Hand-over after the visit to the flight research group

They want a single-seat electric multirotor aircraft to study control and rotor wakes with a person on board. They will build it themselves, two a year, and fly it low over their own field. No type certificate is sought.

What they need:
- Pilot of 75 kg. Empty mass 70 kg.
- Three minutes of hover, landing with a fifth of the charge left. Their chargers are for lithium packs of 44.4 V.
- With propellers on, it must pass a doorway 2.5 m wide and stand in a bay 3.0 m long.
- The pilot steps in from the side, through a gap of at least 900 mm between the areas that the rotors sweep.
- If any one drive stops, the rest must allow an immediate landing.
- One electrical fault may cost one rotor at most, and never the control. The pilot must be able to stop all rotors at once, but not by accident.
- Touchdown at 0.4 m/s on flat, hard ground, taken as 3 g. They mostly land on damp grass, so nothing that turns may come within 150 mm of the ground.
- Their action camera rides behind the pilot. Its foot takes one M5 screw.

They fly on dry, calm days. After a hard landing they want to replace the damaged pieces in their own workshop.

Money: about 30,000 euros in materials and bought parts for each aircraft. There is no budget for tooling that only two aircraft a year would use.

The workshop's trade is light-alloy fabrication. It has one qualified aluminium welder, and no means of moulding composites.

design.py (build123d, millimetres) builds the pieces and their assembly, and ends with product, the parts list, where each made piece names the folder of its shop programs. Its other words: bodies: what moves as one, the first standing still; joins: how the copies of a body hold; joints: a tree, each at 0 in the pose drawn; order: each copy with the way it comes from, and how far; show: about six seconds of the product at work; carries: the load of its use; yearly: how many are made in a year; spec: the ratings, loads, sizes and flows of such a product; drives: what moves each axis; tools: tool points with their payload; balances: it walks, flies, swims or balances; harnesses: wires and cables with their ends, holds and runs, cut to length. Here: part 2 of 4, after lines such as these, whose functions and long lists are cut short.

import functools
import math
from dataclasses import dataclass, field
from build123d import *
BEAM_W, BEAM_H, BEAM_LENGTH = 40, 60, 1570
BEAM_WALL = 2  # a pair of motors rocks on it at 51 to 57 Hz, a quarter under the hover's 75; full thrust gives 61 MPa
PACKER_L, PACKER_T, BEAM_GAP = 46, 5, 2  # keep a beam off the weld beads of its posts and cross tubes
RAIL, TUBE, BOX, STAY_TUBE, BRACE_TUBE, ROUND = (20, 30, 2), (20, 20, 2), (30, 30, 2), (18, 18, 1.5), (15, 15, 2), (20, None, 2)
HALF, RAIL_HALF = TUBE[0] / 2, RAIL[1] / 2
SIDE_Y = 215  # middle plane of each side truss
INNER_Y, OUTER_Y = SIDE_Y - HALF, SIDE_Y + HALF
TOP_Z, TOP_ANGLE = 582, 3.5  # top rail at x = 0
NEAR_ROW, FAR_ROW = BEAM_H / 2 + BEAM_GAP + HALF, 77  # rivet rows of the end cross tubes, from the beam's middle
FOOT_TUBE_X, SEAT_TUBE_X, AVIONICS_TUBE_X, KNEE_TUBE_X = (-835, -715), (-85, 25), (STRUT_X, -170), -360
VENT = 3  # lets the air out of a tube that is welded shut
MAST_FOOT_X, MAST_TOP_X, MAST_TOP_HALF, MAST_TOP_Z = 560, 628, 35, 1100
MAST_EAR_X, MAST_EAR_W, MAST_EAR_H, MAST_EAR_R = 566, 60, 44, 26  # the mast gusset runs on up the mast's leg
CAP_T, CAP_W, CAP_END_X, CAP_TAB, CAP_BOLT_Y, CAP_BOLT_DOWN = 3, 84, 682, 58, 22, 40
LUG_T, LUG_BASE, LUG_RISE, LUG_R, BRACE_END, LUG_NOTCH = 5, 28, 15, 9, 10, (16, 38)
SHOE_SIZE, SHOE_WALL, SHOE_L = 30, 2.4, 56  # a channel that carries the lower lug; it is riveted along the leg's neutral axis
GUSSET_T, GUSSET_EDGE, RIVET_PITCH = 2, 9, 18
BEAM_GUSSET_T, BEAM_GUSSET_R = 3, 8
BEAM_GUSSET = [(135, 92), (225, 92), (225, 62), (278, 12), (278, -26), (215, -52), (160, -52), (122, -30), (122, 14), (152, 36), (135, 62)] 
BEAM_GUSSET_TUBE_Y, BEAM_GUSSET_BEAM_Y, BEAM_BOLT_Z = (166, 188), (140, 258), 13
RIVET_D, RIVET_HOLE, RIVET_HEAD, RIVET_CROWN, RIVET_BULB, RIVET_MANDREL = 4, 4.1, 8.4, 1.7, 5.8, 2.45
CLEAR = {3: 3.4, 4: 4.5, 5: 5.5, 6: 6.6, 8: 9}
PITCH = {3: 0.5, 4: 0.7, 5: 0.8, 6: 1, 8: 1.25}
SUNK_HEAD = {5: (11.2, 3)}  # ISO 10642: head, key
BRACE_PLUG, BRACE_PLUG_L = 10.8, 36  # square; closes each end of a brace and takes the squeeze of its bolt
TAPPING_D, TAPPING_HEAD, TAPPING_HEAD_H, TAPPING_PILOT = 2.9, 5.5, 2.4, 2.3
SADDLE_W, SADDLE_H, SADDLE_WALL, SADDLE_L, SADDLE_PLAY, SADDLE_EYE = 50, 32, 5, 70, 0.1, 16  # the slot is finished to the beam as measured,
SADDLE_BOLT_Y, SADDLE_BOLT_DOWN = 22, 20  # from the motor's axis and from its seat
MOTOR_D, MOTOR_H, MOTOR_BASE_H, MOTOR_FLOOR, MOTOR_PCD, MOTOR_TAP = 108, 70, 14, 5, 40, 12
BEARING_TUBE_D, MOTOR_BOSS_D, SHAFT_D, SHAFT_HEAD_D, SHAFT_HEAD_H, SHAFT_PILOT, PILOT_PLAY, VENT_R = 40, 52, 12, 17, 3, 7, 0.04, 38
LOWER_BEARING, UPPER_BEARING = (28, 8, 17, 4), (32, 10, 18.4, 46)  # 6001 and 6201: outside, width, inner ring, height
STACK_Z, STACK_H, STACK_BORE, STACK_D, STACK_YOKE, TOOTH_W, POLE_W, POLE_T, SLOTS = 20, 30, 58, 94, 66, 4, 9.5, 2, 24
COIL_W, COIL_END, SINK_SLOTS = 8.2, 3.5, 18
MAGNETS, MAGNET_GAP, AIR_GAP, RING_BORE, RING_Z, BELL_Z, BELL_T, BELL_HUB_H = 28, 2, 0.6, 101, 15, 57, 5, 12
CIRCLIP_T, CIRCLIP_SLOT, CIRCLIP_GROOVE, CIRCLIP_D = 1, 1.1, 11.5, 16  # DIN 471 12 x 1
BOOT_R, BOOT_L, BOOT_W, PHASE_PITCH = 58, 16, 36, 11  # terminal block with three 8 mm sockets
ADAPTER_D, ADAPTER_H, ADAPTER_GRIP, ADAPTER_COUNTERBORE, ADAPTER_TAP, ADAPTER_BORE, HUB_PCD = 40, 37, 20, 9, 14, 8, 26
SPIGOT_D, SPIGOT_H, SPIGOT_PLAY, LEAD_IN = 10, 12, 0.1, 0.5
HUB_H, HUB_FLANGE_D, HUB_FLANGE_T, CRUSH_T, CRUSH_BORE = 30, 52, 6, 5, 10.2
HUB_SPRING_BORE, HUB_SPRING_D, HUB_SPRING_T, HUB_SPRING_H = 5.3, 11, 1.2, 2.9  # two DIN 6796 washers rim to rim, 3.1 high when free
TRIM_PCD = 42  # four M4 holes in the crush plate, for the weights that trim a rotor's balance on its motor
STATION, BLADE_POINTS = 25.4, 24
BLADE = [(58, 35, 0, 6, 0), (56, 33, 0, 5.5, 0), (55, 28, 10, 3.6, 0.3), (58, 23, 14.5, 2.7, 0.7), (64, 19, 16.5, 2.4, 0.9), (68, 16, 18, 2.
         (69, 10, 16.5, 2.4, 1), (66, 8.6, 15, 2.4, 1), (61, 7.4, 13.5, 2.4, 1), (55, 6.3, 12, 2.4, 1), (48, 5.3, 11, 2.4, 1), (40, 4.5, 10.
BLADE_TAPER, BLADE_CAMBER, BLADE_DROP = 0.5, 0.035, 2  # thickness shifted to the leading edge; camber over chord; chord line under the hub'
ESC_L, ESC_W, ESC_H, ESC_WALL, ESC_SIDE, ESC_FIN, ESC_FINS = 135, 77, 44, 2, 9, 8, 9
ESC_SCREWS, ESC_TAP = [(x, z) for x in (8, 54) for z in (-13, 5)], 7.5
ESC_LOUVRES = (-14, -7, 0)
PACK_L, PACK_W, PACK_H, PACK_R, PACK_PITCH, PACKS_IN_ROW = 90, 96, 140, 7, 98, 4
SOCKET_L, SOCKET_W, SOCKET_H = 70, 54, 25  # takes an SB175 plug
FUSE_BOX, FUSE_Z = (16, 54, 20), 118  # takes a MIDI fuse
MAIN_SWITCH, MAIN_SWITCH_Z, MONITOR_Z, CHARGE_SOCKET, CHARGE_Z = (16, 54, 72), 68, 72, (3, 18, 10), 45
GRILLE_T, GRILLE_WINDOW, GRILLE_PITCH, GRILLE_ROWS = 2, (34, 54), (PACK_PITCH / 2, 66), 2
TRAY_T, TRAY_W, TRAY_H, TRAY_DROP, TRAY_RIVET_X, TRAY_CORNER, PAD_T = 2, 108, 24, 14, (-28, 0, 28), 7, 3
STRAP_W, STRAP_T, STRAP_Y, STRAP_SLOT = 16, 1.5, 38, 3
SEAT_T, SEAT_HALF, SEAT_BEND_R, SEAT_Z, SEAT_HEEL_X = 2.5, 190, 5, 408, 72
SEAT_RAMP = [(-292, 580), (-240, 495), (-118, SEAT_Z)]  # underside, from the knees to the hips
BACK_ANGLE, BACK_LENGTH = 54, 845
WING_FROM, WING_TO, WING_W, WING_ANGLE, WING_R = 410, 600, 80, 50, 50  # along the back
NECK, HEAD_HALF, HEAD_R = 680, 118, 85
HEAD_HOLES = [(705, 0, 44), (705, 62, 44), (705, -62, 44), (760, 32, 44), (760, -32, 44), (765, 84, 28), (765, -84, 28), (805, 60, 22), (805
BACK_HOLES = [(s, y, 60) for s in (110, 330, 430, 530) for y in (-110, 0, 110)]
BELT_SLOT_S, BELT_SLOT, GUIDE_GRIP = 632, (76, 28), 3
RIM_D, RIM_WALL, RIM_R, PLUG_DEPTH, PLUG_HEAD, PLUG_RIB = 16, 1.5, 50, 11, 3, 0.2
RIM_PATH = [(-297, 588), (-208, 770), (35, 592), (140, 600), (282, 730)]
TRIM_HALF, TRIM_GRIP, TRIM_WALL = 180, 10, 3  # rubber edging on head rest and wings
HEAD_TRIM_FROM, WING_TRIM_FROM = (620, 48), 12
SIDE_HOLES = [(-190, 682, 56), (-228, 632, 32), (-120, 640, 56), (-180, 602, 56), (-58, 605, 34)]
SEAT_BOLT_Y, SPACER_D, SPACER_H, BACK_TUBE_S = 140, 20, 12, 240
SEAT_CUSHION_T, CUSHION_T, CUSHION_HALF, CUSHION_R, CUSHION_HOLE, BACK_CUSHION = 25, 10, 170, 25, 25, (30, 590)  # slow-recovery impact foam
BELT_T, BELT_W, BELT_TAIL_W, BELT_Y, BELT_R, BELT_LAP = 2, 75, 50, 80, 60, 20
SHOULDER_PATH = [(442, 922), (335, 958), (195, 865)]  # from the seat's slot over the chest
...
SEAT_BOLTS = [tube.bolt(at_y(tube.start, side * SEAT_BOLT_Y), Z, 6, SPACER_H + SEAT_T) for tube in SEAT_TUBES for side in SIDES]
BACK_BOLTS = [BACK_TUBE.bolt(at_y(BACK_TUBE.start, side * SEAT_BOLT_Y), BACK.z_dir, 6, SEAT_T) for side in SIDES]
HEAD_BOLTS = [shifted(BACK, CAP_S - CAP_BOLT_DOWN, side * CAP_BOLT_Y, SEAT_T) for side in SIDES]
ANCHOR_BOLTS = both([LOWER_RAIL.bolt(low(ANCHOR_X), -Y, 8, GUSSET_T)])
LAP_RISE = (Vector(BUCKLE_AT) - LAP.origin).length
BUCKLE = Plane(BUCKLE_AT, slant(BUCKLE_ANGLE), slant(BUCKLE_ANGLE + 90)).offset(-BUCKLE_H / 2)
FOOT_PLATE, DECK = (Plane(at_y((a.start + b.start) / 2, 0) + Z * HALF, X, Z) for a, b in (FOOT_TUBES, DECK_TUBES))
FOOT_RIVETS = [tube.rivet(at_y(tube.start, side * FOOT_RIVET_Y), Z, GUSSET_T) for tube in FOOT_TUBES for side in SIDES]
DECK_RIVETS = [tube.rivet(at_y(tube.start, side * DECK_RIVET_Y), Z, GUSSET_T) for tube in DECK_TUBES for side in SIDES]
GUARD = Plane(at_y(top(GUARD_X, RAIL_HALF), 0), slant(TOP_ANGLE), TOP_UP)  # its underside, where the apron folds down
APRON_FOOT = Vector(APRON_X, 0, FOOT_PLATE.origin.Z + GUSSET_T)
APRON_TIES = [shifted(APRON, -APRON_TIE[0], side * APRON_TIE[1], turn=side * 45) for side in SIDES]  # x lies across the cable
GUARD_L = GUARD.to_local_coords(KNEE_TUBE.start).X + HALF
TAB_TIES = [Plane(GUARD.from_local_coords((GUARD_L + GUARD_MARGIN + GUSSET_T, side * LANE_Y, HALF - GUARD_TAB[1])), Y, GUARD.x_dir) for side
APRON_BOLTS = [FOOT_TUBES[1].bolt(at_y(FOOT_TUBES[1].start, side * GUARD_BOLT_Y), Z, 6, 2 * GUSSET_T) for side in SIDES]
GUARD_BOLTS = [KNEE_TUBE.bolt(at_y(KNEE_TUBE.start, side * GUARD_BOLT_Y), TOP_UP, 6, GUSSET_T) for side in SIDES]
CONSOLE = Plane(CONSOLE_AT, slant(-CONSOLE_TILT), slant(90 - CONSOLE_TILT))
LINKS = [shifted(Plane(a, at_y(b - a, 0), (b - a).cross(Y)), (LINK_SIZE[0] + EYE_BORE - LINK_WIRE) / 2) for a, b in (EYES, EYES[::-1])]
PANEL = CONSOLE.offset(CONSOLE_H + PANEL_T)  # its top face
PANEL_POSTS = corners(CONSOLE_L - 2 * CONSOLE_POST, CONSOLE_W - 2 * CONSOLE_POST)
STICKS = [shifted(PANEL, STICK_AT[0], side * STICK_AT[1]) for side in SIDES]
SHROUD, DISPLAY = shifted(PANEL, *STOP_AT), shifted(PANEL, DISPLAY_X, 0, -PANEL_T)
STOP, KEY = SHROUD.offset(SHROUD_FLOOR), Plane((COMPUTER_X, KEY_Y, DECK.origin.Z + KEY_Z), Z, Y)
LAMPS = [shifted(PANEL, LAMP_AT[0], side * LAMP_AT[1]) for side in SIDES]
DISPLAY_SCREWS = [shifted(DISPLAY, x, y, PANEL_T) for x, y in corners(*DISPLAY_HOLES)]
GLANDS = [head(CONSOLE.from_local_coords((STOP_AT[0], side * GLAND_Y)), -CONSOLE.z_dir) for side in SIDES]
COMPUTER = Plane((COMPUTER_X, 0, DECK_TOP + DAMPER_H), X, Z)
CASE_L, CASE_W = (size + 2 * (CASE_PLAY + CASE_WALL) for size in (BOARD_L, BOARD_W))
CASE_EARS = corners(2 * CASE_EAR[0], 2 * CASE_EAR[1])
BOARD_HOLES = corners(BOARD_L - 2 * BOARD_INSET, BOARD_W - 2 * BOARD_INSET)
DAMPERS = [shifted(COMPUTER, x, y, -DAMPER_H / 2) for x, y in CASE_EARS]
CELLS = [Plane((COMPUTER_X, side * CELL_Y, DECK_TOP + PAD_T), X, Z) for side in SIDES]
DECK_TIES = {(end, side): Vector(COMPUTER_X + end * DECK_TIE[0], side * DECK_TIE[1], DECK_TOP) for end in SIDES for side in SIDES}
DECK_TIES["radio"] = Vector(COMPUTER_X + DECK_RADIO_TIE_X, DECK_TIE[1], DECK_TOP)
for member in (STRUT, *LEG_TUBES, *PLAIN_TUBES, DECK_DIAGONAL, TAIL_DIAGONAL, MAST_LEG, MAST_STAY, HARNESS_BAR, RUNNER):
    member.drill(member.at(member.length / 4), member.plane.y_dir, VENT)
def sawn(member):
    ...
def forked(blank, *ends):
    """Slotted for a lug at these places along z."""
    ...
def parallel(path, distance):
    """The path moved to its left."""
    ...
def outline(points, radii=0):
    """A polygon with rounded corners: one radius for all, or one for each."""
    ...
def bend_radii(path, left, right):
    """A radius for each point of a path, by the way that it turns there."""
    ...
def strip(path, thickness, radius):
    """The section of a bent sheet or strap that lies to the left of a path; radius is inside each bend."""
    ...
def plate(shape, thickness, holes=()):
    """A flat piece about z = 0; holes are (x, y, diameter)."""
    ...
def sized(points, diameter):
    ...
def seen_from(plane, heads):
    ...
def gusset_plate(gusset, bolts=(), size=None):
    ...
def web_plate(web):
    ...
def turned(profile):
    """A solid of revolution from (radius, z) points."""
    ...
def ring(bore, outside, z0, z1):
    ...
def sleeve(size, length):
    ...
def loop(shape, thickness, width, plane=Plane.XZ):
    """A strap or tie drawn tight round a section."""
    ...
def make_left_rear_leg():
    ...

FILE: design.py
def make_right_rear_leg():
    return mirror(make_left_rear_leg(), Plane.YZ)


def make_left_runner():
    return sawn(RUNNER)


def make_right_runner():
    return mirror(make_left_runner(), Plane.YZ)


def make_strut():
    return sawn(STRUT)


def make_front_brace():
    return forked(sawn(FRONT_BRACE), 0, FRONT_BRACE.length)


def make_rear_brace():
    return forked(sawn(REAR_BRACE), 0, REAR_BRACE.length)


def make_nose_tube():
    return sawn(NOSE_TUBE)


def make_tail_tube():
    return sawn(TAIL_TUBE)


def make_chin_tube():
    return sawn(CHIN_TUBE)


def make_front_leg_tube():
    return sawn(LEG_TUBES[0])


def make_rear_leg_tube():
    return sawn(LEG_TUBES[1])


def make_cross_tube():
    return sawn(PLAIN_TUBES[0])


def make_heel_tube():
    return sawn(FOOT_TUBES[0])


def make_apron_tube():
    return sawn(FOOT_TUBES[1])


def make_knee_tube():
    return sawn(KNEE_TUBE)


def make_deck_tube():
    return sawn(DECK_TUBES[1])


def make_seat_tube():
    return sawn(BACK_TUBE)


def make_deck_diagonal():
    return sawn(DECK_DIAGONAL)


def make_tail_diagonal():
    return sawn(TAIL_DIAGONAL)


def make_mast_stay():
    return sawn(MAST_STAY)


def make_harness_bar():
    return sawn(HARNESS_BAR)


def make_nose_gusset():
    return gusset_plate(NOSE_GUSSET)


def make_leg_gusset():
    return gusset_plate(LEG_GUSSET)


def make_apex_gusset():
    return gusset_plate(APEX_GUSSET)


def make_seat_gusset():
    return gusset_plate(SEAT_GUSSET, ANCHOR_BOLTS[:1], 8)


def make_left_mast_gusset():
    """Notched round the lug of the rear brace; its ear is folded in onto the mast's leg."""
    edge = at_y(top(MAST_EAR_X, RAIL_HALF), -OUTER_Y)
    fold, own = Plane(edge, Y, slant(TOP_ANGLE)), MAST_GUSSET.plane.location.inverse()
    tip = fold.to_local_coords(edge + slant(TOP_ANGLE).cross(MAST_IN) * MAST_EAR_H)
    with BuildPart() as gusset:
        extrude(Plane(own * fold.location) * strip([(0, -RAIL_HALF), (0, 0), (tip.X, tip.Y)], GUSSET_T, GUSSET_T), MAST_EAR_W / 2, both=True)
        fillet(gusset.edges().filter_by(lambda e: abs(e.length - GUSSET_T) < 1e-4).sort_by(Axis.Y)[-2:], MAST_EAR_R)
        add(gusset_plate(MAST_GUSSET))
        with BuildSketch():
            with Locations(*seen_from(MAST_GUSSET.plane, REAR_LUGS[:1])):
                SlotOverall(*LUG_NOTCH[::-1], rotation=90)
        extrude(amount=GUSSET_T, both=True, mode=Mode.SUBTRACT)
        with Locations(*[own * rivet.location for rivet in MAST_RIVETS + MAST_GUSSET.rivets]):
            Hole(RIVET_HOLE / 2, 2 * GUSSET_T)
    return gusset.part


def make_right_mast_gusset():
    return mirror(make_left_mast_gusset(), Plane.YZ)


def make_knee_gusset():
    return gusset_plate(KNEE_GUSSET)


def make_tail_gusset():
    return gusset_plate(TAIL_GUSSET)


def make_front_side_plate():
    return gusset_plate(FRONT_PLATE, [s for r in ROTORS if r.corner == "front left" for s in r.esc_screws], 4)


def make_rear_side_plate():
    return gusset_plate(REAR_PLATE, [s for r in ROTORS if r.corner == "rear left" for s in r.esc_screws], 4)


def make_beam_gusset():
    rivets = [(y, row) for y in BEAM_GUSSET_TUBE_Y for row in (-NEAR_ROW, FAR_ROW)] + [(y, k * BEAM_BOLT_Z) for y in BEAM_GUSSET_BEAM_Y for k in SIDES]
    bolts = [(SIDE_Y, k * BEAM_BOLT_Z) for k in SIDES]
    return plate(outline(BEAM_GUSSET, BEAM_GUSSET_R), BEAM_GUSSET_T, sized(rivets, RIVET_HOLE) + sized(bolts, CLEAR[6]))


def make_front_rail_web():
    return web_plate(FRONT_RAIL_WEB)


def make_rear_rail_web():
    return web_plate(REAR_RAIL_WEB)


def make_front_cross_web():
    return web_plate(FRONT_CROSS_WEB)


def make_rear_cross_web():
    return web_plate(REAR_CROSS_WEB)


def make_brace_lug():
    high = LUG_RISE + LUG_R
    shape = outline([(-LUG_BASE / 2, 0), (LUG_BASE / 2, 0), (LUG_R + 1, high), (-LUG_R - 1, high)], [0, 0, LUG_R, LUG_R])
    return plate(shape, LUG_T, [(0, LUG_RISE, CLEAR[6])])


def make_brace_shoe():
    with BuildPart() as shoe:
        with BuildSketch():
            Rectangle(SHOE_SIZE, SHOE_SIZE, align=(Align.CENTER, Align.MIN))
            with Locations((0, SHOE_WALL)):
                Rectangle(SHOE_SIZE - 2 * SHOE_WALL, SHOE_SIZE, align=(Align.CENTER, Align.MIN), mode=Mode.SUBTRACT)
        extrude(amount=SHOE_L / 2, both=True)
        with Locations(*[head((0, y, z), X) for y, z in SHOE_HOLES]):
            Hole(RIVET_HOLE / 2)
    return shoe.part


def make_brace_plug():
    with BuildPart() as plug:
        Box(BRACE_PLUG, BRACE_PLUG, BRACE_PLUG_L, align=BASE)
        with Locations(head((0, 0, BRACE_END), X)):
            Hole(CLEAR[6] / 2)
    return forked(plug.part, 0)


def make_frame_bush():
    return sleeve(6, TUBE[0] - TUBE[2])


def make_anchor_bush():
    return sleeve(8, TUBE[0] - TUBE[2])


def make_mast_cap():
    """Closes the mast, carries the camera, and holds the head rest by its tab."""
    tab = Plane((0, 0, 0), BACK.x_dir, BACK.z_dir)
    tip = tab.x_dir * -CAP_TAB
    with BuildPart() as cap:
        extrude(Plane.XZ * strip([(CAP_END_X - CAP.origin.X, 0), (0, 0), (tip.X, tip.Z)], CAP_T, SEAT_BEND_R), CAP_W / 2, both=True)
        ends = cap.edges().filter_by(lambda e: abs(e.length - CAP_T) < 1e-4)
        fillet(ends, BEAM_GUSSET_R)
        with Locations(*[shifted(tab, -CAP_BOLT_DOWN, side * CAP_BOLT_Y) for side in SIDES]):
            Hole(CLEAR[6] / 2, 2 * CAP_T)
        with Locations((CAMERA_X - CAP.origin.X + CAMERA_SCREW_X, 0)):
            Hole(CLEAR[5] / 2, 2 * CAP_T)
    return cap.part


# ================================================================ Beams and motor saddles
def make_beam():
    return sawn(BEAMS[0])


def make_beam_packer():
    with BuildSketch() as shape:
        RectangleRounded(TUBE[0], PACKER_L, PACKER_T)
    return plate(shape.sketch, PACKER_T, [(0, k * BEAM_BOLT_Z, CLEAR[6]) for k in SIDES])


def make_crush_sleeve():
    return sleeve(6, BEAM_W - BEAM_WALL)


def make_beam_tie():
    """Round the beam and the phase leads of both motors."""
    a, b, r = BEAM_W / 2, BEAM_H / 2, PHASE_BUNDLE / 2
    with BuildPart() as band:
        add(loop(outline([(a, -b), (a, b), (-a - 2 * r, b), (-a - 2 * r, -b)], [0, 0, r, r]), TIE_T, TIE_W))
        with Locations((-a - r, 0, -b)):
            Box(*TIE_HEAD, align=HANG)
    return band.part


def make_saddle():
    """Straddles the beam. The motor is screwed on from inside before the saddle is bolted to the beam."""
    with BuildPart() as saddle:
        Box(SADDLE_W, SADDLE_L, SADDLE_H, align=HANG)
        with Locations((0, 0, -SADDLE_WALL)):
            Box(BEAM_W + SADDLE_PLAY, SADDLE_L, SADDLE_H, align=HANG, mode=Mode.SUBTRACT)
        chamfer(saddle.edges().filter_by(Axis.Y).group_by(Axis.Z)[0].sort_by(Axis.X)[1:3], LEAD_IN)
        Hole(SADDLE_EYE / 2)
        with Locations(*[head((x, y, -SADDLE_WALL), -Z) for x, y in bolt_circle(MOTOR_PCD)]):
            CounterSinkHole(CLEAR[5] / 2, SUNK_HEAD[5][0] / 2, 2 * SADDLE_WALL, 90)
        with Locations(*[head((0, k * SADDLE_BOLT_Y, -SADDLE_BOLT_DOWN), X) for k in SIDES]):
            Hole(CLEAR[6] / 2)
    return saddle.part


# ================================================================ The bought outrunner, part by part
def make_motor_base():
    (low_d, low_w, _, low_z), (up_d, up_w, _, up_z) = LOWER_BEARING, UPPER_BEARING
    rim, shoulder = MOTOR_D / 2, low_d / 2 - 2
    with BuildPart() as base:
        add(turned([(low_d / 2, 0), (rim - 3, 0), (rim, 3), (rim, MOTOR_BASE_H), (rim - 2, MOTOR_BASE_H), (rim - 2, MOTOR_FLOOR), (MOTOR_BOSS_D / 2, MOTOR_FLOOR), (MOTOR_BOSS_D / 2, STACK_Z),
                    (BEARING_TUBE_D / 2, STACK_Z), (BEARING_TUBE_D / 2, up_z + up_w), (up_d / 2, up_z + up_w), (up_d / 2, up_z), (shoulder, up_z), (shoulder, low_z + low_w), (low_d / 2, low_z + low_w)]))
        with BuildSketch():  # air slots
            with PolarLocations(VENT_R, 6, 60, 288):
                SlotOverall(20, 12, rotation=90)
        extrude(amount=MOTOR_FLOOR, mode=Mode.SUBTRACT)
        with Locations((BOOT_R, 0, 1)):
            Box(BOOT_L, BOOT_W, MOTOR_BASE_H - 1, align=(Align.MAX, Align.CENTER, Align.MIN))
        with Locations(*bolt_circle(MOTOR_PCD)):
            Cylinder(2.5, MOTOR_TAP, align=BASE, mode=Mode.SUBTRACT)
    return base.part


def make_motor_heat_sink():
    with BuildPart() as sink:
        with BuildSketch(Plane.XY.offset(STACK_Z)):
            Circle(STACK_BORE / 2)
            Circle(BEARING_TUBE_D / 2, mode=Mode.SUBTRACT)
            with PolarLocations((STACK_BORE + BEARING_TUBE_D) / 4, SINK_SLOTS):
                Rectangle(5.5, 6, mode=Mode.SUBTRACT)
        extrude(amount=STACK_H)
    return sink.part


@functools.cache
def make_motor_stator():
    """The stack of 0.2 mm silicon steel laminations."""
    with BuildPart() as stack:
        with BuildSketch(Plane.XY.offset(STACK_Z)):
            Circle(STACK_YOKE / 2)
            with PolarLocations((STACK_D + STACK_BORE) / 4, SLOTS):
                Rectangle((STACK_D - STACK_BORE) / 2, TOOTH_W)
            with PolarLocations(STACK_D / 2, SLOTS):
                Rectangle(2 * POLE_T, POLE_W)
            Circle(STACK_D / 2, mode=Mode.INTERSECT)
            Circle(STACK_BORE / 2, mode=Mode.SUBTRACT)
        extrude(amount=STACK_H)
    return stack.part


def make_motor_winding():
    """A coil on each tooth, and under them the ring of wires that joins them in star."""
    inner, outer = STACK_YOKE / 2 + 0.5, STACK_D / 2 - POLE_T
    with BuildPart() as winding:
        with BuildSketch(Plane.XY.offset(STACK_Z - COIL_END)):
            with PolarLocations((inner + outer) / 2, SLOTS):
                Rectangle(outer - inner, COIL_W)
        extrude(amount=STACK_H + 2 * COIL_END)
        add(ring(2 * inner + 2, 2 * inner + 8, STACK_Z - COIL_END - 2, STACK_Z - 1))
        add(make_motor_stator(), mode=Mode.SUBTRACT)
    return winding.part


def bearing_ring(bearing, outer):
    outside, width, parting, z = bearing
    return ring(parting + 0.2, outside, z, z + width) if outer else ring(SHAFT_D, parting, z, z + width)


def make_base_bearing_outer():
    return bearing_ring(LOWER_BEARING, True)


def make_base_bearing_inner():
    return bearing_ring(LOWER_BEARING, False)


def make_bell_bearing_outer():
    return bearing_ring(UPPER_BEARING, True)


def make_bell_bearing_inner():
    return bearing_ring(UPPER_BEARING, False)


def make_motor_shaft():
    """Its head is sunk in the bell. The pull of an upper propeller goes through head and circlip into the base bearing."""
    r, pilot, groove, seat, tip = SHAFT_D / 2, (SHAFT_D - PILOT_PLAY) / 2, LOWER_BEARING[3], MOTOR_H - SHAFT_HEAD_H, MOTOR_H + SHAFT_PILOT
    return turned([(0, 1), (r, 1), (r, groove - CIRCLIP_SLOT), (CIRCLIP_GROOVE / 2, groove - CIRCLIP_SLOT), (CIRCLIP_GROOVE / 2, groove), (r, groove), (r, seat), (SHAFT_HEAD_D / 2, seat),
                   (SHAFT_HEAD_D / 2, MOTOR_H), (pilot, MOTOR_H), (pilot, tip - LEAD_IN), (r - LEAD_IN, tip), (0, tip)])


def make_motor_circlip():
    with BuildPart() as clip:
        with BuildSketch(Plane.XY.offset(LOWER_BEARING[3] - CIRCLIP_T)):
            Circle(CIRCLIP_D / 2)
            Circle(CIRCLIP_GROOVE / 2, mode=Mode.SUBTRACT)
            Rectangle(CIRCLIP_D, 2.5, align=(Align.MIN, Align.CENTER), mode=Mode.SUBTRACT)
        extrude(amount=CIRCLIP_T)
    return clip.part


def make_motor_magnets():
    """Bonded into the steel ring, with the comb that spaces them."""
    with BuildPart() as magnets:
        add(ring(STACK_D + 2 * AIR_GAP, RING_BORE, STACK_Z, STACK_Z + STACK_H + 1))
        with BuildSketch(Plane.XY.offset(STACK_Z)):
            with PolarLocations(RING_BORE / 2, MAGNETS):
                Rectangle(RING_BORE - STACK_D, MAGNET_GAP)
        extrude(amount=STACK_H, mode=Mode.SUBTRACT)
    return magnets.part


def make_motor_ring():
    return ring(RING_BORE, MOTOR_D - 1, RING_Z, BELL_Z)


def make_motor_bell():
    """The nose of its hub stands on the upper bearing, which takes the push of a lower propeller."""
    rim, seat, nose, neck = MOTOR_D / 2, MOTOR_H - BELL_HUB_H, UPPER_BEARING[3] + UPPER_BEARING[1], SHAFT_HEAD_D / 2
    with BuildPart() as bell:
        add(turned([(0, nose), (neck, nose), (neck, seat), (ADAPTER_D / 2, seat), (ADAPTER_D / 2 + 3, MOTOR_H - BELL_T), (RING_BORE / 2 - 2, MOTOR_H - BELL_T), (RING_BORE / 2 - 2, BELL_Z - 3), (RING_BORE / 2, BELL_Z - 3),
                    (RING_BORE / 2, BELL_Z), (rim, BELL_Z), (rim, MOTOR_H - 4), (rim - 4, MOTOR_H), (0, MOTOR_H)]))
        with Locations((0, 0, MOTOR_H)):
            CounterBoreHole(SHAFT_D / 2, neck, SHAFT_HEAD_H)
        with BuildSketch(Plane.XY.offset(MOTOR_H)):  # air windows between the spokes
            with PolarLocations(VENT_R - 2, 8):
                RectangleRounded(20, 16, 5)
        extrude(amount=-BELL_T, mode=Mode.SUBTRACT)
        with Locations(*bolt_circle(HUB_PCD, 0)):
            Hole(2.5)
    return bell.part


# ================================================================ Propellers
def make_propeller_adapter():
    """Centred on the motor's shaft; its own spigot centres the propeller."""
    r, bore, spigot, tip = ADAPTER_D / 2, SHAFT_D / 2, (SPIGOT_D - SPIGOT_PLAY) / 2, ADAPTER_H + SPIGOT_H
    flange, under = HUB_FLANGE_D / 2, ADAPTER_H - HUB_FLANGE_T
    with BuildPart() as adapter:
        add(turned([(0, ADAPTER_BORE), (bore, ADAPTER_BORE), (bore, LEAD_IN), (bore + LEAD_IN, 0), (r - LEAD_IN, 0), (r, LEAD_IN), (r, under), (flange - LEAD_IN, under), (flange, under + LEAD_IN),
                    (flange, ADAPTER_H - LEAD_IN), (flange - LEAD_IN, ADAPTER_H), (spigot, ADAPTER_H), (spigot, tip - LEAD_IN), (spigot - LEAD_IN, tip), (0, tip)]))
        with Locations((0, 0, ADAPTER_H)):
            with Locations(*bolt_circle(HUB_PCD, 0)):
                CounterBoreHole(CLEAR[5] / 2, ADAPTER_COUNTERBORE / 2, ADAPTER_H - ADAPTER_GRIP)
            with Locations(*bolt_circle(HUB_PCD)):
                Hole(2.5, ADAPTER_TAP)
                Hole((5 - PITCH[5]) / 2, ADAPTER_TAP + 3 * PITCH[5])
    return adapter.part


def blade_section(station):
    """The section at a station; the stations of the second blade count below zero."""
    chord, thickness, angle, squareness, share = BLADE[abs(station)]
    hand, points = -1 if station < 0 else 1, []
    for k in range(BLADE_POINTS):
        turn = 2 * math.pi * k / BLADE_POINTS
        reach = (abs(math.cos(turn)) ** squareness + abs(math.sin(turn)) ** squareness) ** (-1 / squareness)
        u, v = reach * math.cos(turn), reach * math.sin(turn)
        z = v * thickness / 2 * (1 + BLADE_TAPER * share * hand * u) + BLADE_CAMBER * share * chord * (1 - u * u)
        points.append(Vector(station * STATION, u * chord / 2, z).rotate(Axis.X, hand * angle) - Z * BLADE_DROP * share)
    half = BLADE_POINTS // 2
    ways = [(points[k + 1] - points[k - 1]) / 2 for k in (0, half)]
    back, face = (points[:half + 1], ways), (points[half:] + points[:1], ways[::-1])
    return Wire([Edge.make_spline(*side, parameters=list(range(half + 1)), scale=False) for side in (back, face)])


@functools.cache
def make_anticlockwise_propeller():
    last = len(BLADE) - 1
    with BuildPart() as propeller:
        add(Solid.make_loft([blade_section(station) for station in range(-last, last + 1)]))
        Box(4 * last * STATION, 4 * STATION, HUB_H, mode=Mode.INTERSECT)  # the hub's two faces
        Hole(SPIGOT_D / 2)
        with Locations(*bolt_circle(HUB_PCD)):
            Hole(CLEAR[5] / 2)
    return propeller.part


def make_clockwise_propeller():
    return mirror(make_anticlockwise_propeller(), Plane.XZ)


def crush_blank():
    with BuildPart() as disc:
        Cylinder(HUB_FLANGE_D / 2, CRUSH_T, align=BASE)
        Hole(CRUSH_BORE / 2)
        with Locations(*bolt_circle(HUB_PCD)):
            Hole(CLEAR[5] / 2)
    return disc.part


def make_crush_plate():
    with BuildPart() as disc:
        add(crush_blank())
        with Locations(*bolt_circle(TRIM_PCD, 0)):
            Hole(2)
    return disc.part


def make_hub_spring():
    bore, rim, middle = HUB_SPRING_BORE / 2, HUB_SPRING_D / 2, HUB_SPRING_H / 2
    return turned([(bore, 0), (bore + LEAD_IN, 0), (rim, middle - HUB_SPRING_T), (rim, middle + HUB_SPRING_T), (bore + LEAD_IN, HUB_SPRING_H), (bore, HUB_SPRING_H),
                   (bore, HUB_SPRING_H - HUB_SPRING_T), (rim - LEAD_IN, middle), (bore, HUB_SPRING_T)])


# ================================================================ Speed controllers and packs
def make_controller_case():
    """Finned case; the phase leads leave at +x, supply and signal at -x."""
    with BuildPart() as case:
        Box(ESC_L, ESC_W, ESC_H)
        chamfer(case.edges().filter_by(Axis.X), 2)
        with Locations((0, 0, -ESC_FIN / 2)):
            Box(ESC_L - 2 * ESC_WALL, ESC_W - 2 * ESC_SIDE, ESC_H - ESC_FIN - 2 * ESC_WALL, mode=Mode.SUBTRACT)
        with Locations((0, 0, ESC_H / 2)):
            with GridLocations(0, ESC_W / ESC_FINS, 1, ESC_FINS - 1):
                Box(ESC_L, ESC_W / ESC_FINS / 2, ESC_FIN, align=HANG, mode=Mode.SUBTRACT)
        with Locations(*[(-ESC_L / 4, 0, z) for z in ESC_LOUVRES]):
            Box(ESC_L / 3, ESC_W, 3, mode=Mode.SUBTRACT)
        with Locations(*[head((x, side * ESC_W / 2, z), Y * side) for x, z in ESC_SCREWS for side in SIDES]):
            Hole(2, ESC_TAP)
    return case.part


def make_controller_power_stage():
    """Board, six banks of transistors against the finned wall, and three link capacitors."""
    roof = ESC_H / 2 - ESC_FIN - ESC_WALL
    with BuildPart() as stage:
        with Locations((ESC_L / 8, 0, roof)):
            with GridLocations(28, 28, 3, 2):
                Box(22, 22, 3, align=HANG)
        with Locations((0, 0, roof - 3)):
            Box(ESC_L - 2 * ESC_WALL - 1, ESC_W - 2 * ESC_SIDE - 1, 2, align=HANG)
        with Locations(*[(-ESC_L / 4, y, roof - 13.5) for y in (-19, 0, 19)]):
            Cylinder(9, 40, rotation=(0, 90, 0))
    return stage.part


def make_flight_pack():
    """Two shrink-wrapped bricks of six pouch cells, in series."""
    with BuildPart() as pack:
        with BuildSketch():
            with GridLocations(0, PACK_W / 2, 1, 2):
                RectangleRounded(PACK_L, PACK_W / 2, PACK_R)
        extrude(amount=PACK_H)
    return pack.part


def make_pack_socket():
    with BuildPart() as socket:
        with Locations((PACK_L / 2, 0, PACK_H + SOCKET_H / 2)):
            Box(SOCKET_L, SOCKET_W, SOCKET_H, align=(Align.MAX, Align.CENTER, Align.CENTER))
            chamfer(socket.edges().filter_by(Axis.Y).group_by(Axis.X)[0].sort_by(Axis.Z)[-1], SOCKET_H / 2)
    return socket.part


def make_pack_fuse():
    """The covered holder on the pack's end, in its plus lead."""
    with BuildPart() as holder:
        with Locations((PACK_L / 2, 0, FUSE_Z)):
            Box(*FUSE_BOX, align=(Align.MIN, Align.CENTER, Align.CENTER))
        fillet(holder.edges().filter_by(Axis.X), 5)
        chamfer(holder.faces().sort_by(Axis.X)[-1].edges(), 2)
    return holder.part


def make_pack_switch():
    """Cell monitor and solid-state main switch, with the capped socket through which the pack is charged in its tray."""
    with BuildPart() as switch:
        with Locations((PACK_L / 2, 0, MAIN_SWITCH_Z)):
            Box(*MAIN_SWITCH, align=(Align.MIN, Align.CENTER, Align.CENTER))
        fillet(switch.edges().filter_by(Axis.X), 5)
        with Locations((PACK_L / 2 + MAIN_SWITCH[0], 0, CHARGE_Z)):
            Box(*CHARGE_SOCKET, align=(Align.MIN, Align.CENTER, Align.CENTER))
    return switch.part


def make_pack_grille():
    """Lies under the straps, and keeps boots and buckles off the cells."""
    with BuildSketch() as shape:
        RectangleRounded(PACKS_IN_ROW * PACK_PITCH, PACK_H, PACK_R)
        with GridLocations(*GRILLE_PITCH, 2 * PACKS_IN_ROW, GRILLE_ROWS):
            RectangleRounded(*GRILLE_WINDOW, PACK_R, mode=Mode.SUBTRACT)
    return plate(shape.sketch, GRILLE_T)


def make_grille_pad():
    return foam_pad(PACKS_IN_ROW * PACK_PITCH, PACK_H, PACK_R)

def make_battery_tray():
    def channel(half):
        return strip([(-half, TRAY_H), (-half, 0), (half, 0), (half, TRAY_H)], TRAY_T, TRAY_T)

    with BuildPart() as tray:
        extrude(Plane.XZ * channel(TRAY_W / 2), INNER_Y - TRAY_CORNER, both=True)
        extrude(Plane.YZ * channel(INNER_Y), TRAY_W / 2 - TRAY_CORNER, both=True)
        with Locations(*[head((x, 0, TRAY_DROP), Y) for x in TRAY_RIVET_X]):
            Hole(RIVET_HOLE / 2)
    return tray.part


def foam_pad(length, width, radius):
    with BuildPart() as pad:
        with BuildSketch():
            RectangleRounded(length, width, radius)
        extrude(amount=PAD_T)
    return pad.part


def make_tray_pad():
    return foam_pad(PACK_L, PACKS_IN_ROW * PACK_PITCH, PACK_R)


def make_pack_strap():
    floor = -TRAY_T - PAD_T
    tray = [(-TRAY_W / 2, floor + TRAY_H), (-TRAY_W / 2, floor), (TRAY_W / 2, floor), (TRAY_W / 2, floor + TRAY_H)]
    return loop(outline([*tray, (PACK_L / 2, PACK_H), (-PACK_L / 2 - PAD_T - GRILLE_T, PACK_H)], [0, 2 * TRAY_T, 2 * TRAY_T, 0, 0, 0]), STRAP_T, STRAP_W)


# ================================================================ Seat and harness
def from_heel(points):
    return [(x - SEAT_HEEL_X, z - SEAT_Z) for x, z in points]


def up_back(distance):
    return (distance * BACK.x_dir.X, distance * BACK.x_dir.Z)


def head_rest():
    shoulder = [(WING_TO + 2 * SEAT_T, SEAT_HALF), (NECK, HEAD_HALF), (BACK_LENGTH, HEAD_HALF)]
    return outline(shoulder + [(s, -y) for s, y in shoulder[::-1]], [0, WING_R, HEAD_R, HEAD_R, WING_R, 0])


def make_seat_pan():
    """Thigh ramp, pan, back, shoulder wings and head rest, folded from one blank."""
    back = Plane((0, 0, 0), BACK.x_dir, BACK.z_dir)
    wing_tip = Vector(WING_BEND, 0) + X.rotate(Axis.Z, WING_ANGLE) * WING_W
    wings = [(-wing_tip.X, wing_tip.Y), (-WING_BEND, 0), (WING_BEND, 0), wing_tip]
    with BuildPart() as pan:
        extrude(Plane(back.x_dir * WING_FROM, Y, back.x_dir) * strip(wings, SEAT_T, SEAT_BEND_R), WING_TO - WING_FROM)
        fillet(pan.edges().filter_by(lambda e: abs(e.length - SEAT_T) < 1e-4), WING_R)
        extrude(Plane.XZ * strip([*from_heel(SEAT_RAMP), (0, 0), up_back(WING_TO + 2 * SEAT_T)], SEAT_T, SEAT_BEND_R), SEAT_HALF, both=True)
        extrude(back * head_rest(), SEAT_T)
        with BuildSketch(back):
            for s, y, diameter in HEAD_HOLES + BACK_HOLES + sized(seen_from(BACK, BACK_BOLTS + HEAD_BOLTS), CLEAR[6]):
                with Locations((s, y)):
                    Circle(diameter / 2)
            with Locations(*[(BELT_SLOT_S, side * BELT_Y) for side in SIDES]):
                SlotOverall(*BELT_SLOT, rotation=90)
        extrude(amount=SEAT_T, mode=Mode.SUBTRACT)
        with Locations(*seen_from(SEAT, SEAT_BOLTS)):
            Hole(CLEAR[6] / 2, 2 * SEAT_T)
    return pan.part


def make_seat_side():
    rim = from_heel(RIM_PATH)
    edge = parallel(rim, -RIM_D / 2)
    lower = [up_back(edge[-1].dot(Vector(up_back(1))) - SEAT_T), (0, 0), *from_heel(SEAT_RAMP)[::-1]]
    radii = bend_radii(rim, RIM_R + RIM_D / 2, RIM_R - RIM_D / 2) + bend_radii(lower, 0, SEAT_BEND_R + SEAT_T)
    return plate(outline(edge + lower, radii), SEAT_T, [(x - SEAT_HEEL_X, z - SEAT_Z, d) for x, z, d in SIDE_HOLES])


def bent_tube(path, radius, diameter, wall, plane):
    with BuildPart() as tube:
        with BuildLine(plane) as line:
            FilletPolyline(*path, radius=radius)
        with BuildSketch(Plane(plane.from_local_coords(path[0]), z_dir=plane.from_local_coords(path[1]) - plane.from_local_coords(path[0]))):
            Circle(diameter / 2)
            Circle(diameter / 2 - wall, mode=Mode.SUBTRACT)
        sweep(path=line.wire())
    return tube.part


def make_seat_rim():
    return bent_tube(from_heel(RIM_PATH), RIM_R, RIM_D, RIM_WALL, Plane.XY)


def make_seat_edging():
    with BuildPart() as edging:
        with BuildSketch(Plane.XZ):
            with Locations(((TRIM_GRIP - TRIM_WALL) / 2, SEAT_T / 2)):
                RectangleRounded(TRIM_GRIP + TRIM_WALL, SEAT_T + 2 * TRIM_WALL, SEAT_T)
            Rectangle(TRIM_GRIP, SEAT_T, align=Align.MIN, mode=Mode.SUBTRACT)
        extrude(amount=TRIM_HALF, both=True)
    return edging.part


def edging(shape, start):
    """U edging along the rim of a sheet, beyond the corner start."""
    with BuildPart() as trim:
        with BuildSketch():
            add(shape)
            offset(amount=TRIM_WALL)
            offset(shape, -TRIM_GRIP, mode=Mode.SUBTRACT)
            with Locations(start):
                Rectangle(BACK_LENGTH, BACK_LENGTH, align=Align.MIN, mode=Mode.INTERSECT)
        extrude(amount=SEAT_T / 2 + TRIM_WALL, both=True)
        extrude(shape, SEAT_T / 2, both=True, mode=Mode.SUBTRACT)
    return trim.part


def make_head_rest_edging():
    return edging(head_rest(), HEAD_TRIM_FROM)


def make_wing_edging():
    return edging(outline([(WING_FROM, 0), (WING_TO, 0), (WING_TO, WING_W), (WING_FROM, WING_W)], [0, 0, WING_R, WING_R]), (0, WING_TRIM_FROM))


def make_belt_guide():
    """A round-lipped grommet that lines a belt's slot."""
    with BuildPart() as guide:
        with BuildSketch():
            SlotOverall(*(size + 2 * GUIDE_GRIP for size in BELT_SLOT))
            SlotOverall(*(size - 2 * TRIM_WALL for size in BELT_SLOT), mode=Mode.SUBTRACT)
        extrude(amount=SEAT_T / 2 + TRIM_WALL, both=True)
        fillet(guide.edges().filter_by(Plane.XY), SEAT_T)
        with BuildSketch():
            SlotOverall(*(size + 4 * GUIDE_GRIP for size in BELT_SLOT))
            SlotOverall(*BELT_SLOT, mode=Mode.SUBTRACT)
        extrude(amount=SEAT_T / 2, both=True, mode=Mode.SUBTRACT)
    return guide.part


def make_rim_plug():
    rim, stem = RIM_D / 2, RIM_D / 2 - RIM_WALL
    return turned([(0, PLUG_HEAD / 2), (stem - 1, PLUG_HEAD / 2), (stem - 1, -PLUG_DEPTH), (stem - LEAD_IN, -PLUG_DEPTH), (stem + PLUG_RIB, PLUG_HEAD - PLUG_DEPTH), (stem, -PLUG_DEPTH / 2), (stem, 0),
                   (rim, 0), (rim, 1), (rim - 2, PLUG_HEAD), (0, PLUG_HEAD)])


def make_seat_spacer():
    return ring(CLEAR[6], SPACER_D, 0, SPACER_H)


def cushion(start, end, bolts, thickness):
    with BuildPart() as pad:
        with BuildSketch():
            with Locations(((start + end) / 2, 0)):
                RectangleRounded(end - start, 2 * CUSHION_HALF, CUSHION_R)
            with Locations(*bolts):
                Circle(CUSHION_HOLE / 2, mode=Mode.SUBTRACT)
        extrude(amount=thickness)
    return pad.part


def make_seat_cushion():
    return cushion(SEAT_RAMP[-1][0] - SEAT_HEEL_X + CUSHION_T, -CUSHION_T, seen_from(SEAT, SEAT_BOLTS), SEAT_CUSHION_T)


def make_back_cushion():
    return cushion(*BACK_CUSHION, seen_from(BACK, BACK_BOLTS), CUSHION_T)


def make_left_shoulder_belt():
    """Looped round the harness bar, through the seat's slot and over the chest to the buckle."""
    bar = Vector(BAR_END.X, BAR_END.Z)
    mouth = BUCKLE.from_local_coords((BUCKLE_SIZE / 2, 0, BUCKLE_H / 2))
    path = [bar + Y * (ROUND[0] / 2 + BELT_T / 2), *SHOULDER_PATH, (mouth.X + BUCKLE.x_dir.X * BELT_W, mouth.Z + BUCKLE.x_dir.Z * BELT_W), (mouth.X, mouth.Z)]
    plan = [(bar.X + ROUND[0], BELT_Y, BELT_TAIL_W), (SHOULDER_PATH[0][0] - BELT_TAIL_W, BELT_Y, BELT_TAIL_W), (SHOULDER_PATH[1][0], BELT_Y, BELT_W), (SHOULDER_PATH[2][0], BELT_Y, BELT_W),
            (path[-2][0], BELT_W * 2 / 3, BELT_W), (mouth.X - BELT_T, BUCKLE_SIZE / 4 + 1, BUCKLE_SIZE / 2 - 2)]  # x, middle, width
    with BuildPart() as belt:
        with BuildSketch(Plane.XZ):
            add(strip(path, BELT_T, BELT_R))
            with Locations(bar):
                Circle(ROUND[0] / 2 + BELT_T)
                Circle(ROUND[0] / 2, mode=Mode.SUBTRACT)
        extrude(amount=INNER_Y)
        extrude(outline([(x, -y - w / 2) for x, y, w in plan] + [(x, -y + w / 2) for x, y, w in plan[::-1]]), MAST_TOP_Z, mode=Mode.INTERSECT)
    return belt.part


def make_right_shoulder_belt():
    return mirror(make_left_shoulder_belt(), Plane.XZ)


def make_lap_belt():
    """From its anchor up between seat and truss, over the seat's rim to the buckle."""
    y = -INNER_Y + ANCHOR_T + BELT_T
    with BuildPart() as belt:
        extrude(Plane.XZ * strip([(y, ANCHOR_L - BELT_LAP), (y, LAP_RISE - LAP_DROP), (-LAP_HIP, LAP_RISE), (-BUCKLE_SIZE / 2, LAP_RISE)], BELT_T, BELT_R), BELT_W / 2, both=True)
    return belt.part


def make_belt_anchor():
    with BuildPart() as anchor:
        shape = outline([(-HALF, -HALF), (HALF, -HALF), (BELT_W / 2 + 3, ANCHOR_L - BELT_LAP), (BELT_W / 2 + 3, ANCHOR_L), (-BELT_W / 2 - 3, ANCHOR_L), (-BELT_W / 2 - 3, ANCHOR_L - BELT_LAP)], 6)
        extrude(Plane.YZ * shape, ANCHOR_T / 2, both=True)
        with Locations(Plane.YZ):
            Hole(CLEAR[8] / 2)
    return anchor.part


def make_belt_buckle():
    with BuildPart() as buckle:
        with BuildSketch():
            RectangleRounded(BUCKLE_SIZE, BUCKLE_SIZE, BUCKLE_SIZE / 4)
        extrude(amount=BUCKLE_H)
        with Locations((0, 0, BUCKLE_H)):
            Cone(BUCKLE_SIZE / 2 - 3, BUCKLE_SIZE / 2 - 7, 6, align=BASE)
            Box(12, BUCKLE_SIZE - 16, 12, align=BASE)  # release knob
    return buckle.part


def make_belt_adjuster():
    with BuildPart() as adjuster:
        with BuildSketch():
            RectangleRounded(BELT_W + 10, 40, 6)
            with GridLocations(0, 17, 1, 2):
                Rectangle(BELT_W - 4, 9, mode=Mode.SUBTRACT)
        extrude(amount=ANCHOR_T)
        with Locations(head((0, *ADJUSTER_EYE), X)):  # the eye of its release lip
            Cylinder(EYE_D / 2, EYE_W)
            Hole(EYE_BORE / 2)
    return adjuster.part


# ================================================================ Foot plate, controls and avionics
def floor_plate(plane, tubes, half, holes, slots=()):
    with BuildPart() as sheet:
        with BuildSketch():
            RectangleRounded(tubes[1].start.X - tubes[0].start.X + TUBE[0], 2 * half, GUSSET_EDGE)
            for heads, diameter in holes:
                with Locations(*seen_from(plane, heads)):
                    Circle(diameter / 2, mode=Mode.SUBTRACT)
            for spot in seen_from(plane, slots):
                with Locations(spot):
                    SlotCenterToCenter(STRAP_W, STRAP_SLOT, rotation=90, mode=Mode.SUBTRACT)
        extrude(amount=GUSSET_T)
    return sheet.part


def make_heel_plate():
    drains = [shifted(FOOT_PLATE, 0, y) for y in FOOT_HOLE_Y]
    return floor_plate(FOOT_PLATE, FOOT_TUBES, FOOT_PLATE_HALF, [(FOOT_RIVETS, RIVET_HOLE), (APRON_BOLTS, CLEAR[6]), (drains, FOOT_HOLE)])


def make_avionics_deck():
    slots = [shifted(cell, k * (CELL_SIZE[0] + STRAP_SLOT) / 2) for cell in CELLS for k in SIDES]
    eyes = [head(spot + X * k * TIE_HOLE_PITCH / 2, Z) for spot in DECK_TIES.values() for k in SIDES]
    with BuildPart() as deck:
        with Locations((COMPUTER_X - DECK.origin.X, 0)):  # a tab is folded up for the key switch
            add(extrude(Plane.YZ * strip([(DECK_HALF, 0), (KEY_Y, 0), (KEY_Y, KEY_Z + KEY_TAB / 2)], GUSSET_T, GUSSET_T), KEY_TAB / 2, both=True, mode=Mode.PRIVATE))
        fillet(deck.edges().filter_by(Axis.Y).group_by(Axis.Z)[-1], GUSSET_EDGE)
        extrude(Plane(DECK.location.inverse() * KEY.location) * keyed_hole(SWITCH_D), -GUSSET_T, mode=Mode.SUBTRACT)
        add(floor_plate(DECK, DECK_TUBES, DECK_HALF, [(eyes, TIE_HOLE), (DECK_RIVETS, RIVET_HOLE), (DAMPERS, DAMPER_NECK), ([COMPUTER], DECK_WINDOW)], slots))
    return deck.part


def make_pack_guard():
    """A step over the front packs and their plugs. Its apron runs down to the heel plate, between the leads and the pilot's legs; the hand control's cables are tied to its tab."""
    foot = [GUARD.to_local_coords(point) for point in (Vector(FOOT_TUBE_X[1] - HALF, 0, APRON_FOOT.Z), APRON_FOOT)]
    own, tab = GUARD.location.inverse(), GUARD_L + GUARD_MARGIN
    with BuildPart() as guard:
        extrude(Plane.XZ * strip([*((p.X, p.Z) for p in foot), (0, 0), (2 * GUARD_MARGIN, 0)], GUSSET_T, GUSSET_T), APRON_HALF, both=True)
        extrude(Plane.XZ * strip([(GUARD_L, 0), (tab, 0), (tab, -GUARD_TAB[1])], GUSSET_T, GUSSET_T), GUARD_TAB[0] / 2, both=True)
        fillet(guard.edges().filter_by(lambda e: abs(e.length - GUSSET_T) < 1e-4).sort_by(Axis.Z)[:4], GUSSET_EDGE)
        with BuildSketch():
            with Locations(((GUARD_L + GUARD_MARGIN) / 2, 0)):
                RectangleRounded(GUARD_L - GUARD_MARGIN, 2 * OUTER_Y, GUSSET_EDGE)
            with Locations((RADIO_TIE_X[0] - GUARD_X, OUTER_Y)):  # a notch round a cable tie
                SlotOverall(2 * GUARD_NOTCH, TIE_HOLE_PITCH, rotation=90, mode=Mode.SUBTRACT)
        extrude(amount=GUSSET_T)
        with Locations(*[own * shifted(spot, k * TIE_HOLE_PITCH / 2).location for spot in APRON_TIES + TAB_TIES for k in SIDES]):
            Hole(TIE_HOLE / 2, 2 * GUSSET_T)
        with Locations(*[own * bolt.location for bolt in APRON_BOLTS + GUARD_BOLTS]):
            Hole(CLEAR[6] / 2, 2 * GUSSET_T)
    return guard.part


def make_console():
    eye = (CONSOLE_L / 2 + EYE_OUT, EYE_Z)
    with BuildPart() as console:
        with BuildSketch():
            RectangleRounded(CONSOLE_L, CONSOLE_W, CONSOLE_R)
        extrude(amount=CONSOLE_H)
        fillet(console.edges().group_by(Axis.Z)[0], CONSOLE_WALL)
        with BuildSketch(Plane.XZ):  # eye for the lanyard
            SlotCenterPoint((CONSOLE_L / 2, EYE_Z), eye, EYE_D)
            with Locations(eye):
                Circle(EYE_BORE / 2, mode=Mode.SUBTRACT)
        extrude(amount=EYE_W / 2, both=True)
        with BuildSketch(Plane.XY.offset(CONSOLE_WALL)):
            RectangleRounded(CONSOLE_L - 2 * CONSOLE_WALL, CONSOLE_W - 2 * CONSOLE_WALL, CONSOLE_R - CONSOLE_WALL)
            with Locations(*PANEL_POSTS):
                Circle(CONSOLE_POST - 1, mode=Mode.SUBTRACT)
        extrude(amount=CONSOLE_H, mode=Mode.SUBTRACT)
        with Locations(*[(x, y, CONSOLE_H) for x, y in PANEL_POSTS]):
            Hole(TAPPING_PILOT / 2, 14)
        with Locations(*seen_from(CONSOLE, GLANDS)):
            Hole(GLAND_D / 2 + PANEL_PLAY)
    return console.part


def make_lanyard():
    """From a ring on the hand control to one on the left shoulder belt's adjuster."""
    bars = [link.from_local_coords((LINK_SIZE[0] / 2, 0)) for link in LINKS]
    ends, plan = [(bar.X, bar.Z) for bar in bars], [(bar.X + k * EYE_D, bar.Y) for bar in bars for k in SIDES]
    with BuildPart() as lanyard:
        with BuildSketch(Plane.XZ):
            add(strip(ends, STRAP_T, 0))
            with Locations(*ends):
                Circle(LINK_WIRE / 2 + STRAP_T)
                Circle(LINK_WIRE / 2, mode=Mode.SUBTRACT)
        extrude(amount=INNER_Y, both=True)
        extrude(outline([(x, y - LANYARD_W / 2) for x, y in plan] + [(x, y + LANYARD_W / 2) for x, y in plan[::-1]]), MAST_TOP_Z, mode=Mode.INTERSECT)
    return lanyard.part


def make_lanyard_ring():
    with BuildPart() as link:
        with BuildSketch(mode=Mode.PRIVATE) as path:
            RectangleRounded(*LINK_SIZE)
        line = path.sketch.face().outer_wire()
        with BuildSketch(Plane(line @ 0, z_dir=line % 0)):
            Circle(LINK_WIRE / 2)
        sweep(path=line)
    return link.part


def keyed_hole(bush):
    with BuildSketch() as hole:
        Circle((bush + PANEL_PLAY) / 2)
        with Locations(((bush + PANEL_PLAY) / 2 - BUSH_FLAT, 0)):
            Rectangle(bush, bush, align=(Align.MIN, Align.CENTER), mode=Mode.SUBTRACT)
    return hole.sketch


def make_console_panel():
    with BuildSketch() as shape:
        RectangleRounded(CONSOLE_L, CONSOLE_W, CONSOLE_R)
        for places, bush in ((STICKS, STICK_D), ([SHROUD, *LAMPS], SWITCH_D)):
            with Locations(*seen_from(PANEL, places)):
                add(keyed_hole(bush), mode=Mode.SUBTRACT)
        with Locations((DISPLAY_X, 0)):
            RectangleRounded(*(size + 1 for size in DISPLAY_GLASS), 1, mode=Mode.SUBTRACT)
    return plate(shape.sketch, PANEL_T, sized(PANEL_POSTS + seen_from(PANEL, DISPLAY_SCREWS), CLEAR[3]))


def make_stop_guard():
    """A cup under the stop switch's collar. A palm, knee or slipping thumb meets its rim; a finger reaches in."""
    with BuildPart() as cup:
        Cylinder(SHROUD_D / 2, SHROUD_H, align=BASE)
        with Locations((0, 0, SHROUD_FLOOR)):
            Cylinder(SHROUD_D / 2 - SHROUD_WALL, SHROUD_H, align=BASE, mode=Mode.SUBTRACT)
        fillet(cup.edges().group_by(Axis.Z)[-1], 1)
        extrude(keyed_hole(SWITCH_D), SHROUD_FLOOR, mode=Mode.SUBTRACT)
    return cup.part


def make_display():
    with BuildPart() as display:
        Box(*DISPLAY_SIZE, align=HANG)
        fillet(display.edges().filter_by(Axis.Z), 3)
        Box(*DISPLAY_GLASS, PANEL_T, align=BASE)
        with Locations(*corners(*DISPLAY_HOLES)):
            Hole(1.5, DISPLAY_TAP)
    return display.part


def panel_unit(bush, bore):
    """The fixed part of a panel-mounted control: collar, bush with its flat, and contact block."""
    r, wide = bush / 2, bush / 2 + 2.5
    with BuildPart() as unit:
        add(turned([(0, -SWITCH_WELL), (bore / 2, -SWITCH_WELL), (bore / 2, SWITCH_COLLAR), (wide - 1, SWITCH_COLLAR), (wide, 0), (r, 0), (r, -SWITCH_DEPTH), (0, -SWITCH_DEPTH)]))
        with Locations((r - BUSH_FLAT, 0)):
            Box(bush, bush, SWITCH_DEPTH, align=(Align.MIN, Align.CENTER, Align.MAX), mode=Mode.SUBTRACT)
    return unit.part


def make_lamp():
    with BuildPart() as lamp:
        add(panel_unit(SWITCH_D, SWITCH_STEM))
        add(turned([(0, -SWITCH_WELL), (SWITCH_STEM / 2, -SWITCH_WELL), (SWITCH_D / 2 - 1, SWITCH_COLLAR), (SWITCH_STEM / 2, SWITCH_COLLAR + 3), (0, SWITCH_COLLAR + 4)]))  # lens
    return lamp.part


def panel_nut(bush):
    with BuildPart() as nut:
        with BuildSketch(Plane.XY.offset(-PANEL_T)):
            RegularPolygon(bush / 2 + 2, 6, major_radius=False)
            Circle(bush / 2, mode=Mode.SUBTRACT)
        extrude(amount=-PANEL_NUT_H)
    return nut.part


def make_stick_body():
    return panel_unit(STICK_D, STICK_BALL + 0.2)


def make_stick_lever():
    with BuildPart() as lever:
        Sphere(STICK_BALL / 2)
        add(turned([(0, 0), (2.5, 0), (2.5, STICK_H - 12), (6, STICK_H - 9), (7, STICK_H), (0, STICK_H - 1)]))
    return lever.part


def make_stick_nut():
    return panel_nut(STICK_D)


def make_switch_body():
    return panel_unit(SWITCH_D, SWITCH_STEM + 0.2)


def make_switch_nut():
    return panel_nut(SWITCH_D)


def make_stop_button():
    stem, rim = SWITCH_STEM / 2, STOP_HEAD / 2
    foot, skirt = STOP_TRAVEL - SWITCH_WELL, SWITCH_COLLAR + STOP_TRAVEL
    return turned([(0, foot), (stem, foot), (stem, skirt), (rim, skirt + 2), (rim, skirt + 7), (rim - 5, skirt + 11), (0, skirt + 12)])


def make_arming_key():
    with BuildPart() as key:
        with Locations((0, 0, -SWITCH_WELL)):
            Cylinder(SWITCH_STEM / 2, SWITCH_WELL + SWITCH_COLLAR + 2, align=BASE)
        with BuildSketch(Plane.XZ):
            with Locations((0, SWITCH_COLLAR + 9)):
                RectangleRounded(18, 16, 5)
        extrude(amount=1, both=True)
    return key.part


def make_gland():
    r, cap, bore = GLAND_D / 2, GLAND_CAP / 2, GLAND_BORE / 2
    with BuildPart() as gland:
        with BuildSketch():
            RegularPolygon(GLAND_FLATS / 2, 6, major_radius=False)
        extrude(amount=3.5)
        add(turned([(0, -GLAND_THREAD), (r, -GLAND_THREAD), (r, 5.5), (cap, 5.5), (cap, GLAND_H - 6), (r, GLAND_H), (0, GLAND_H)]))
        Hole(bore)
    return gland.part


def make_gland_nut():
    return panel_nut(GLAND_D)


def port_at(reference, beyond=0):
    """Where a socket's axis crosses the board's edge."""
    (out_x, out_y), along, _ = PORTS[reference]
    return (out_x * (BOARD_L / 2 + beyond), along) if out_x else (along, out_y * (BOARD_W / 2 + beyond))


def port_window(reference):
    """Place, width and height of a plug's way through the wall of the case."""
    wide, high = XH_WINDOW if reference in PACK_PORTS else (GH_WINDOW[0] + GH_PITCH * len(PORT_NETS[reference]), GH_WINDOW[1])
    return Plane((*port_at(reference, CASE_PLAY + CASE_WALL / 2), 0), (*PORTS[reference][0], 0), Z), wide, high


def make_computer_case():
    with BuildPart() as case:
        with BuildSketch():
            RectangleRounded(CASE_L, CASE_W, BOARD_R + CASE_PLAY + CASE_WALL)
        extrude(amount=CASE_H)
        with BuildSketch():  # ears for the dampers
            with GridLocations(2 * CASE_EAR[0], 0, 2, 1):
                SlotCenterToCenter(2 * CASE_EAR[1], DAMPER_D + 4, rotation=90)
        extrude(amount=CASE_WALL)
        with BuildSketch(Plane.XY.offset(CASE_WALL)):
            RectangleRounded(CASE_L - 2 * CASE_WALL, CASE_W - 2 * CASE_WALL, BOARD_R + CASE_PLAY)
        extrude(amount=CASE_H, mode=Mode.SUBTRACT)
        with Locations(*BOARD_HOLES):
            Cylinder(CASE_BOSS / 2, BOARD_Z, align=BASE)
            Hole(TAPPING_PILOT / 2)
        with Locations(*CASE_EARS):
            Hole(DAMPER_NECK / 2)
        Hole(VENT / 2)  # drains, and lets the barometers breathe
        for place, wide, _ in map(port_window, PORTS):  # a notch for each plug
            with Locations(place.offset(BOARD_Z + 1)):
                Box(2 * CASE_WALL, wide, CASE_H, align=BASE, mode=Mode.SUBTRACT)
    return case.part


def make_computer_cover():
    """A closed roof with eaves. Its tongues shut the notches above the plugs, and its four posts press the board onto the bosses of the case."""
    room = CASE_H - BOARD_Z - BOARD_T
    with BuildPart() as cover:
        with BuildSketch():
            RectangleRounded(CASE_L + 2 * CASE_EAVES, CASE_W + 2 * CASE_EAVES, BOARD_R + CASE_PLAY + CASE_WALL + CASE_EAVES)
        extrude(amount=CASE_WALL)
        for place, wide, high in map(port_window, PORTS):
            with Locations(place):
                Box(CASE_WALL, wide - CASE_PLAY, room - high, align=HANG)
        with Locations(*BOARD_HOLES):
            Cylinder(CASE_BOSS / 2, room, align=HANG)
            Hole(CLEAR[3] / 2)
    return cover.part


def make_flight_board():
    with BuildPart() as board:
        with BuildSketch():
            RectangleRounded(BOARD_L, BOARD_W, BOARD_R)
            with Locations(*BOARD_HOLES):
                Circle(BOARD_HOLE / 2, mode=Mode.SUBTRACT)
        extrude(amount=BOARD_T)
    return board.part


def make_damper_rubber():
    """A hollow ball with a neck and a lip at each end, which are pulled through the deck and the case's ear."""
    ball, neck, lip, seat = DAMPER_D / 2, DAMPER_NECK / 2, DAMPER_LIP[0] / 2, DAMPER_H / 2
    with BuildPart() as rubber:
        Sphere(ball)
        add(turned([(0, seat - 1), (lip + 1, seat - 1), (lip + 1, seat), (neck, seat), (neck, seat + CASE_WALL), (lip, seat + CASE_WALL), (neck - LEAD_IN, seat + CASE_WALL + DAMPER_LIP[1]),
                    (0, seat + CASE_WALL + DAMPER_LIP[1])]))
        mirror(about=Plane.XY)
        Sphere(ball - 1, mode=Mode.SUBTRACT)
        Hole(neck - 1.5)
    return rubber.part


def make_avionics_pack():
    with BuildPart() as pack:
        Box(*CELL_SIZE, align=BASE)
        fillet(pack.edges().filter_by(Axis.Y), CELL_R)
    return pack.part


def make_avionics_pad():
    return foam_pad(*CELL_SIZE[:2], CELL_R)


def make_avionics_strap():
    half, high, under = CELL_SIZE[0] / 2, CELL_SIZE[2], -PAD_T - GUSSET_T
    return loop(outline([(-half, under), (half, under), (half, high), (-half, high)], [0, 0, CELL_R, CELL_R]), STRAP_T, STRAP_W)


def make_telemetry_radio():
    with BuildPart() as radio:
        Box(*RADIO_SIZE, align=(Align.MIN, Align.CENTER, Align.CENTER))
        with Locations((RADIO_SIZE[0] / 2, AERIAL_Y, RADIO_SIZE[2] / 2)):
            Cone(AERIAL_D / 2 + 1, AERIAL_D / 2 - 1, AERIAL_H, align=BASE)
        fillet(radio.edges().group_by(Axis.Z)[-1], 2)
    return radio.part
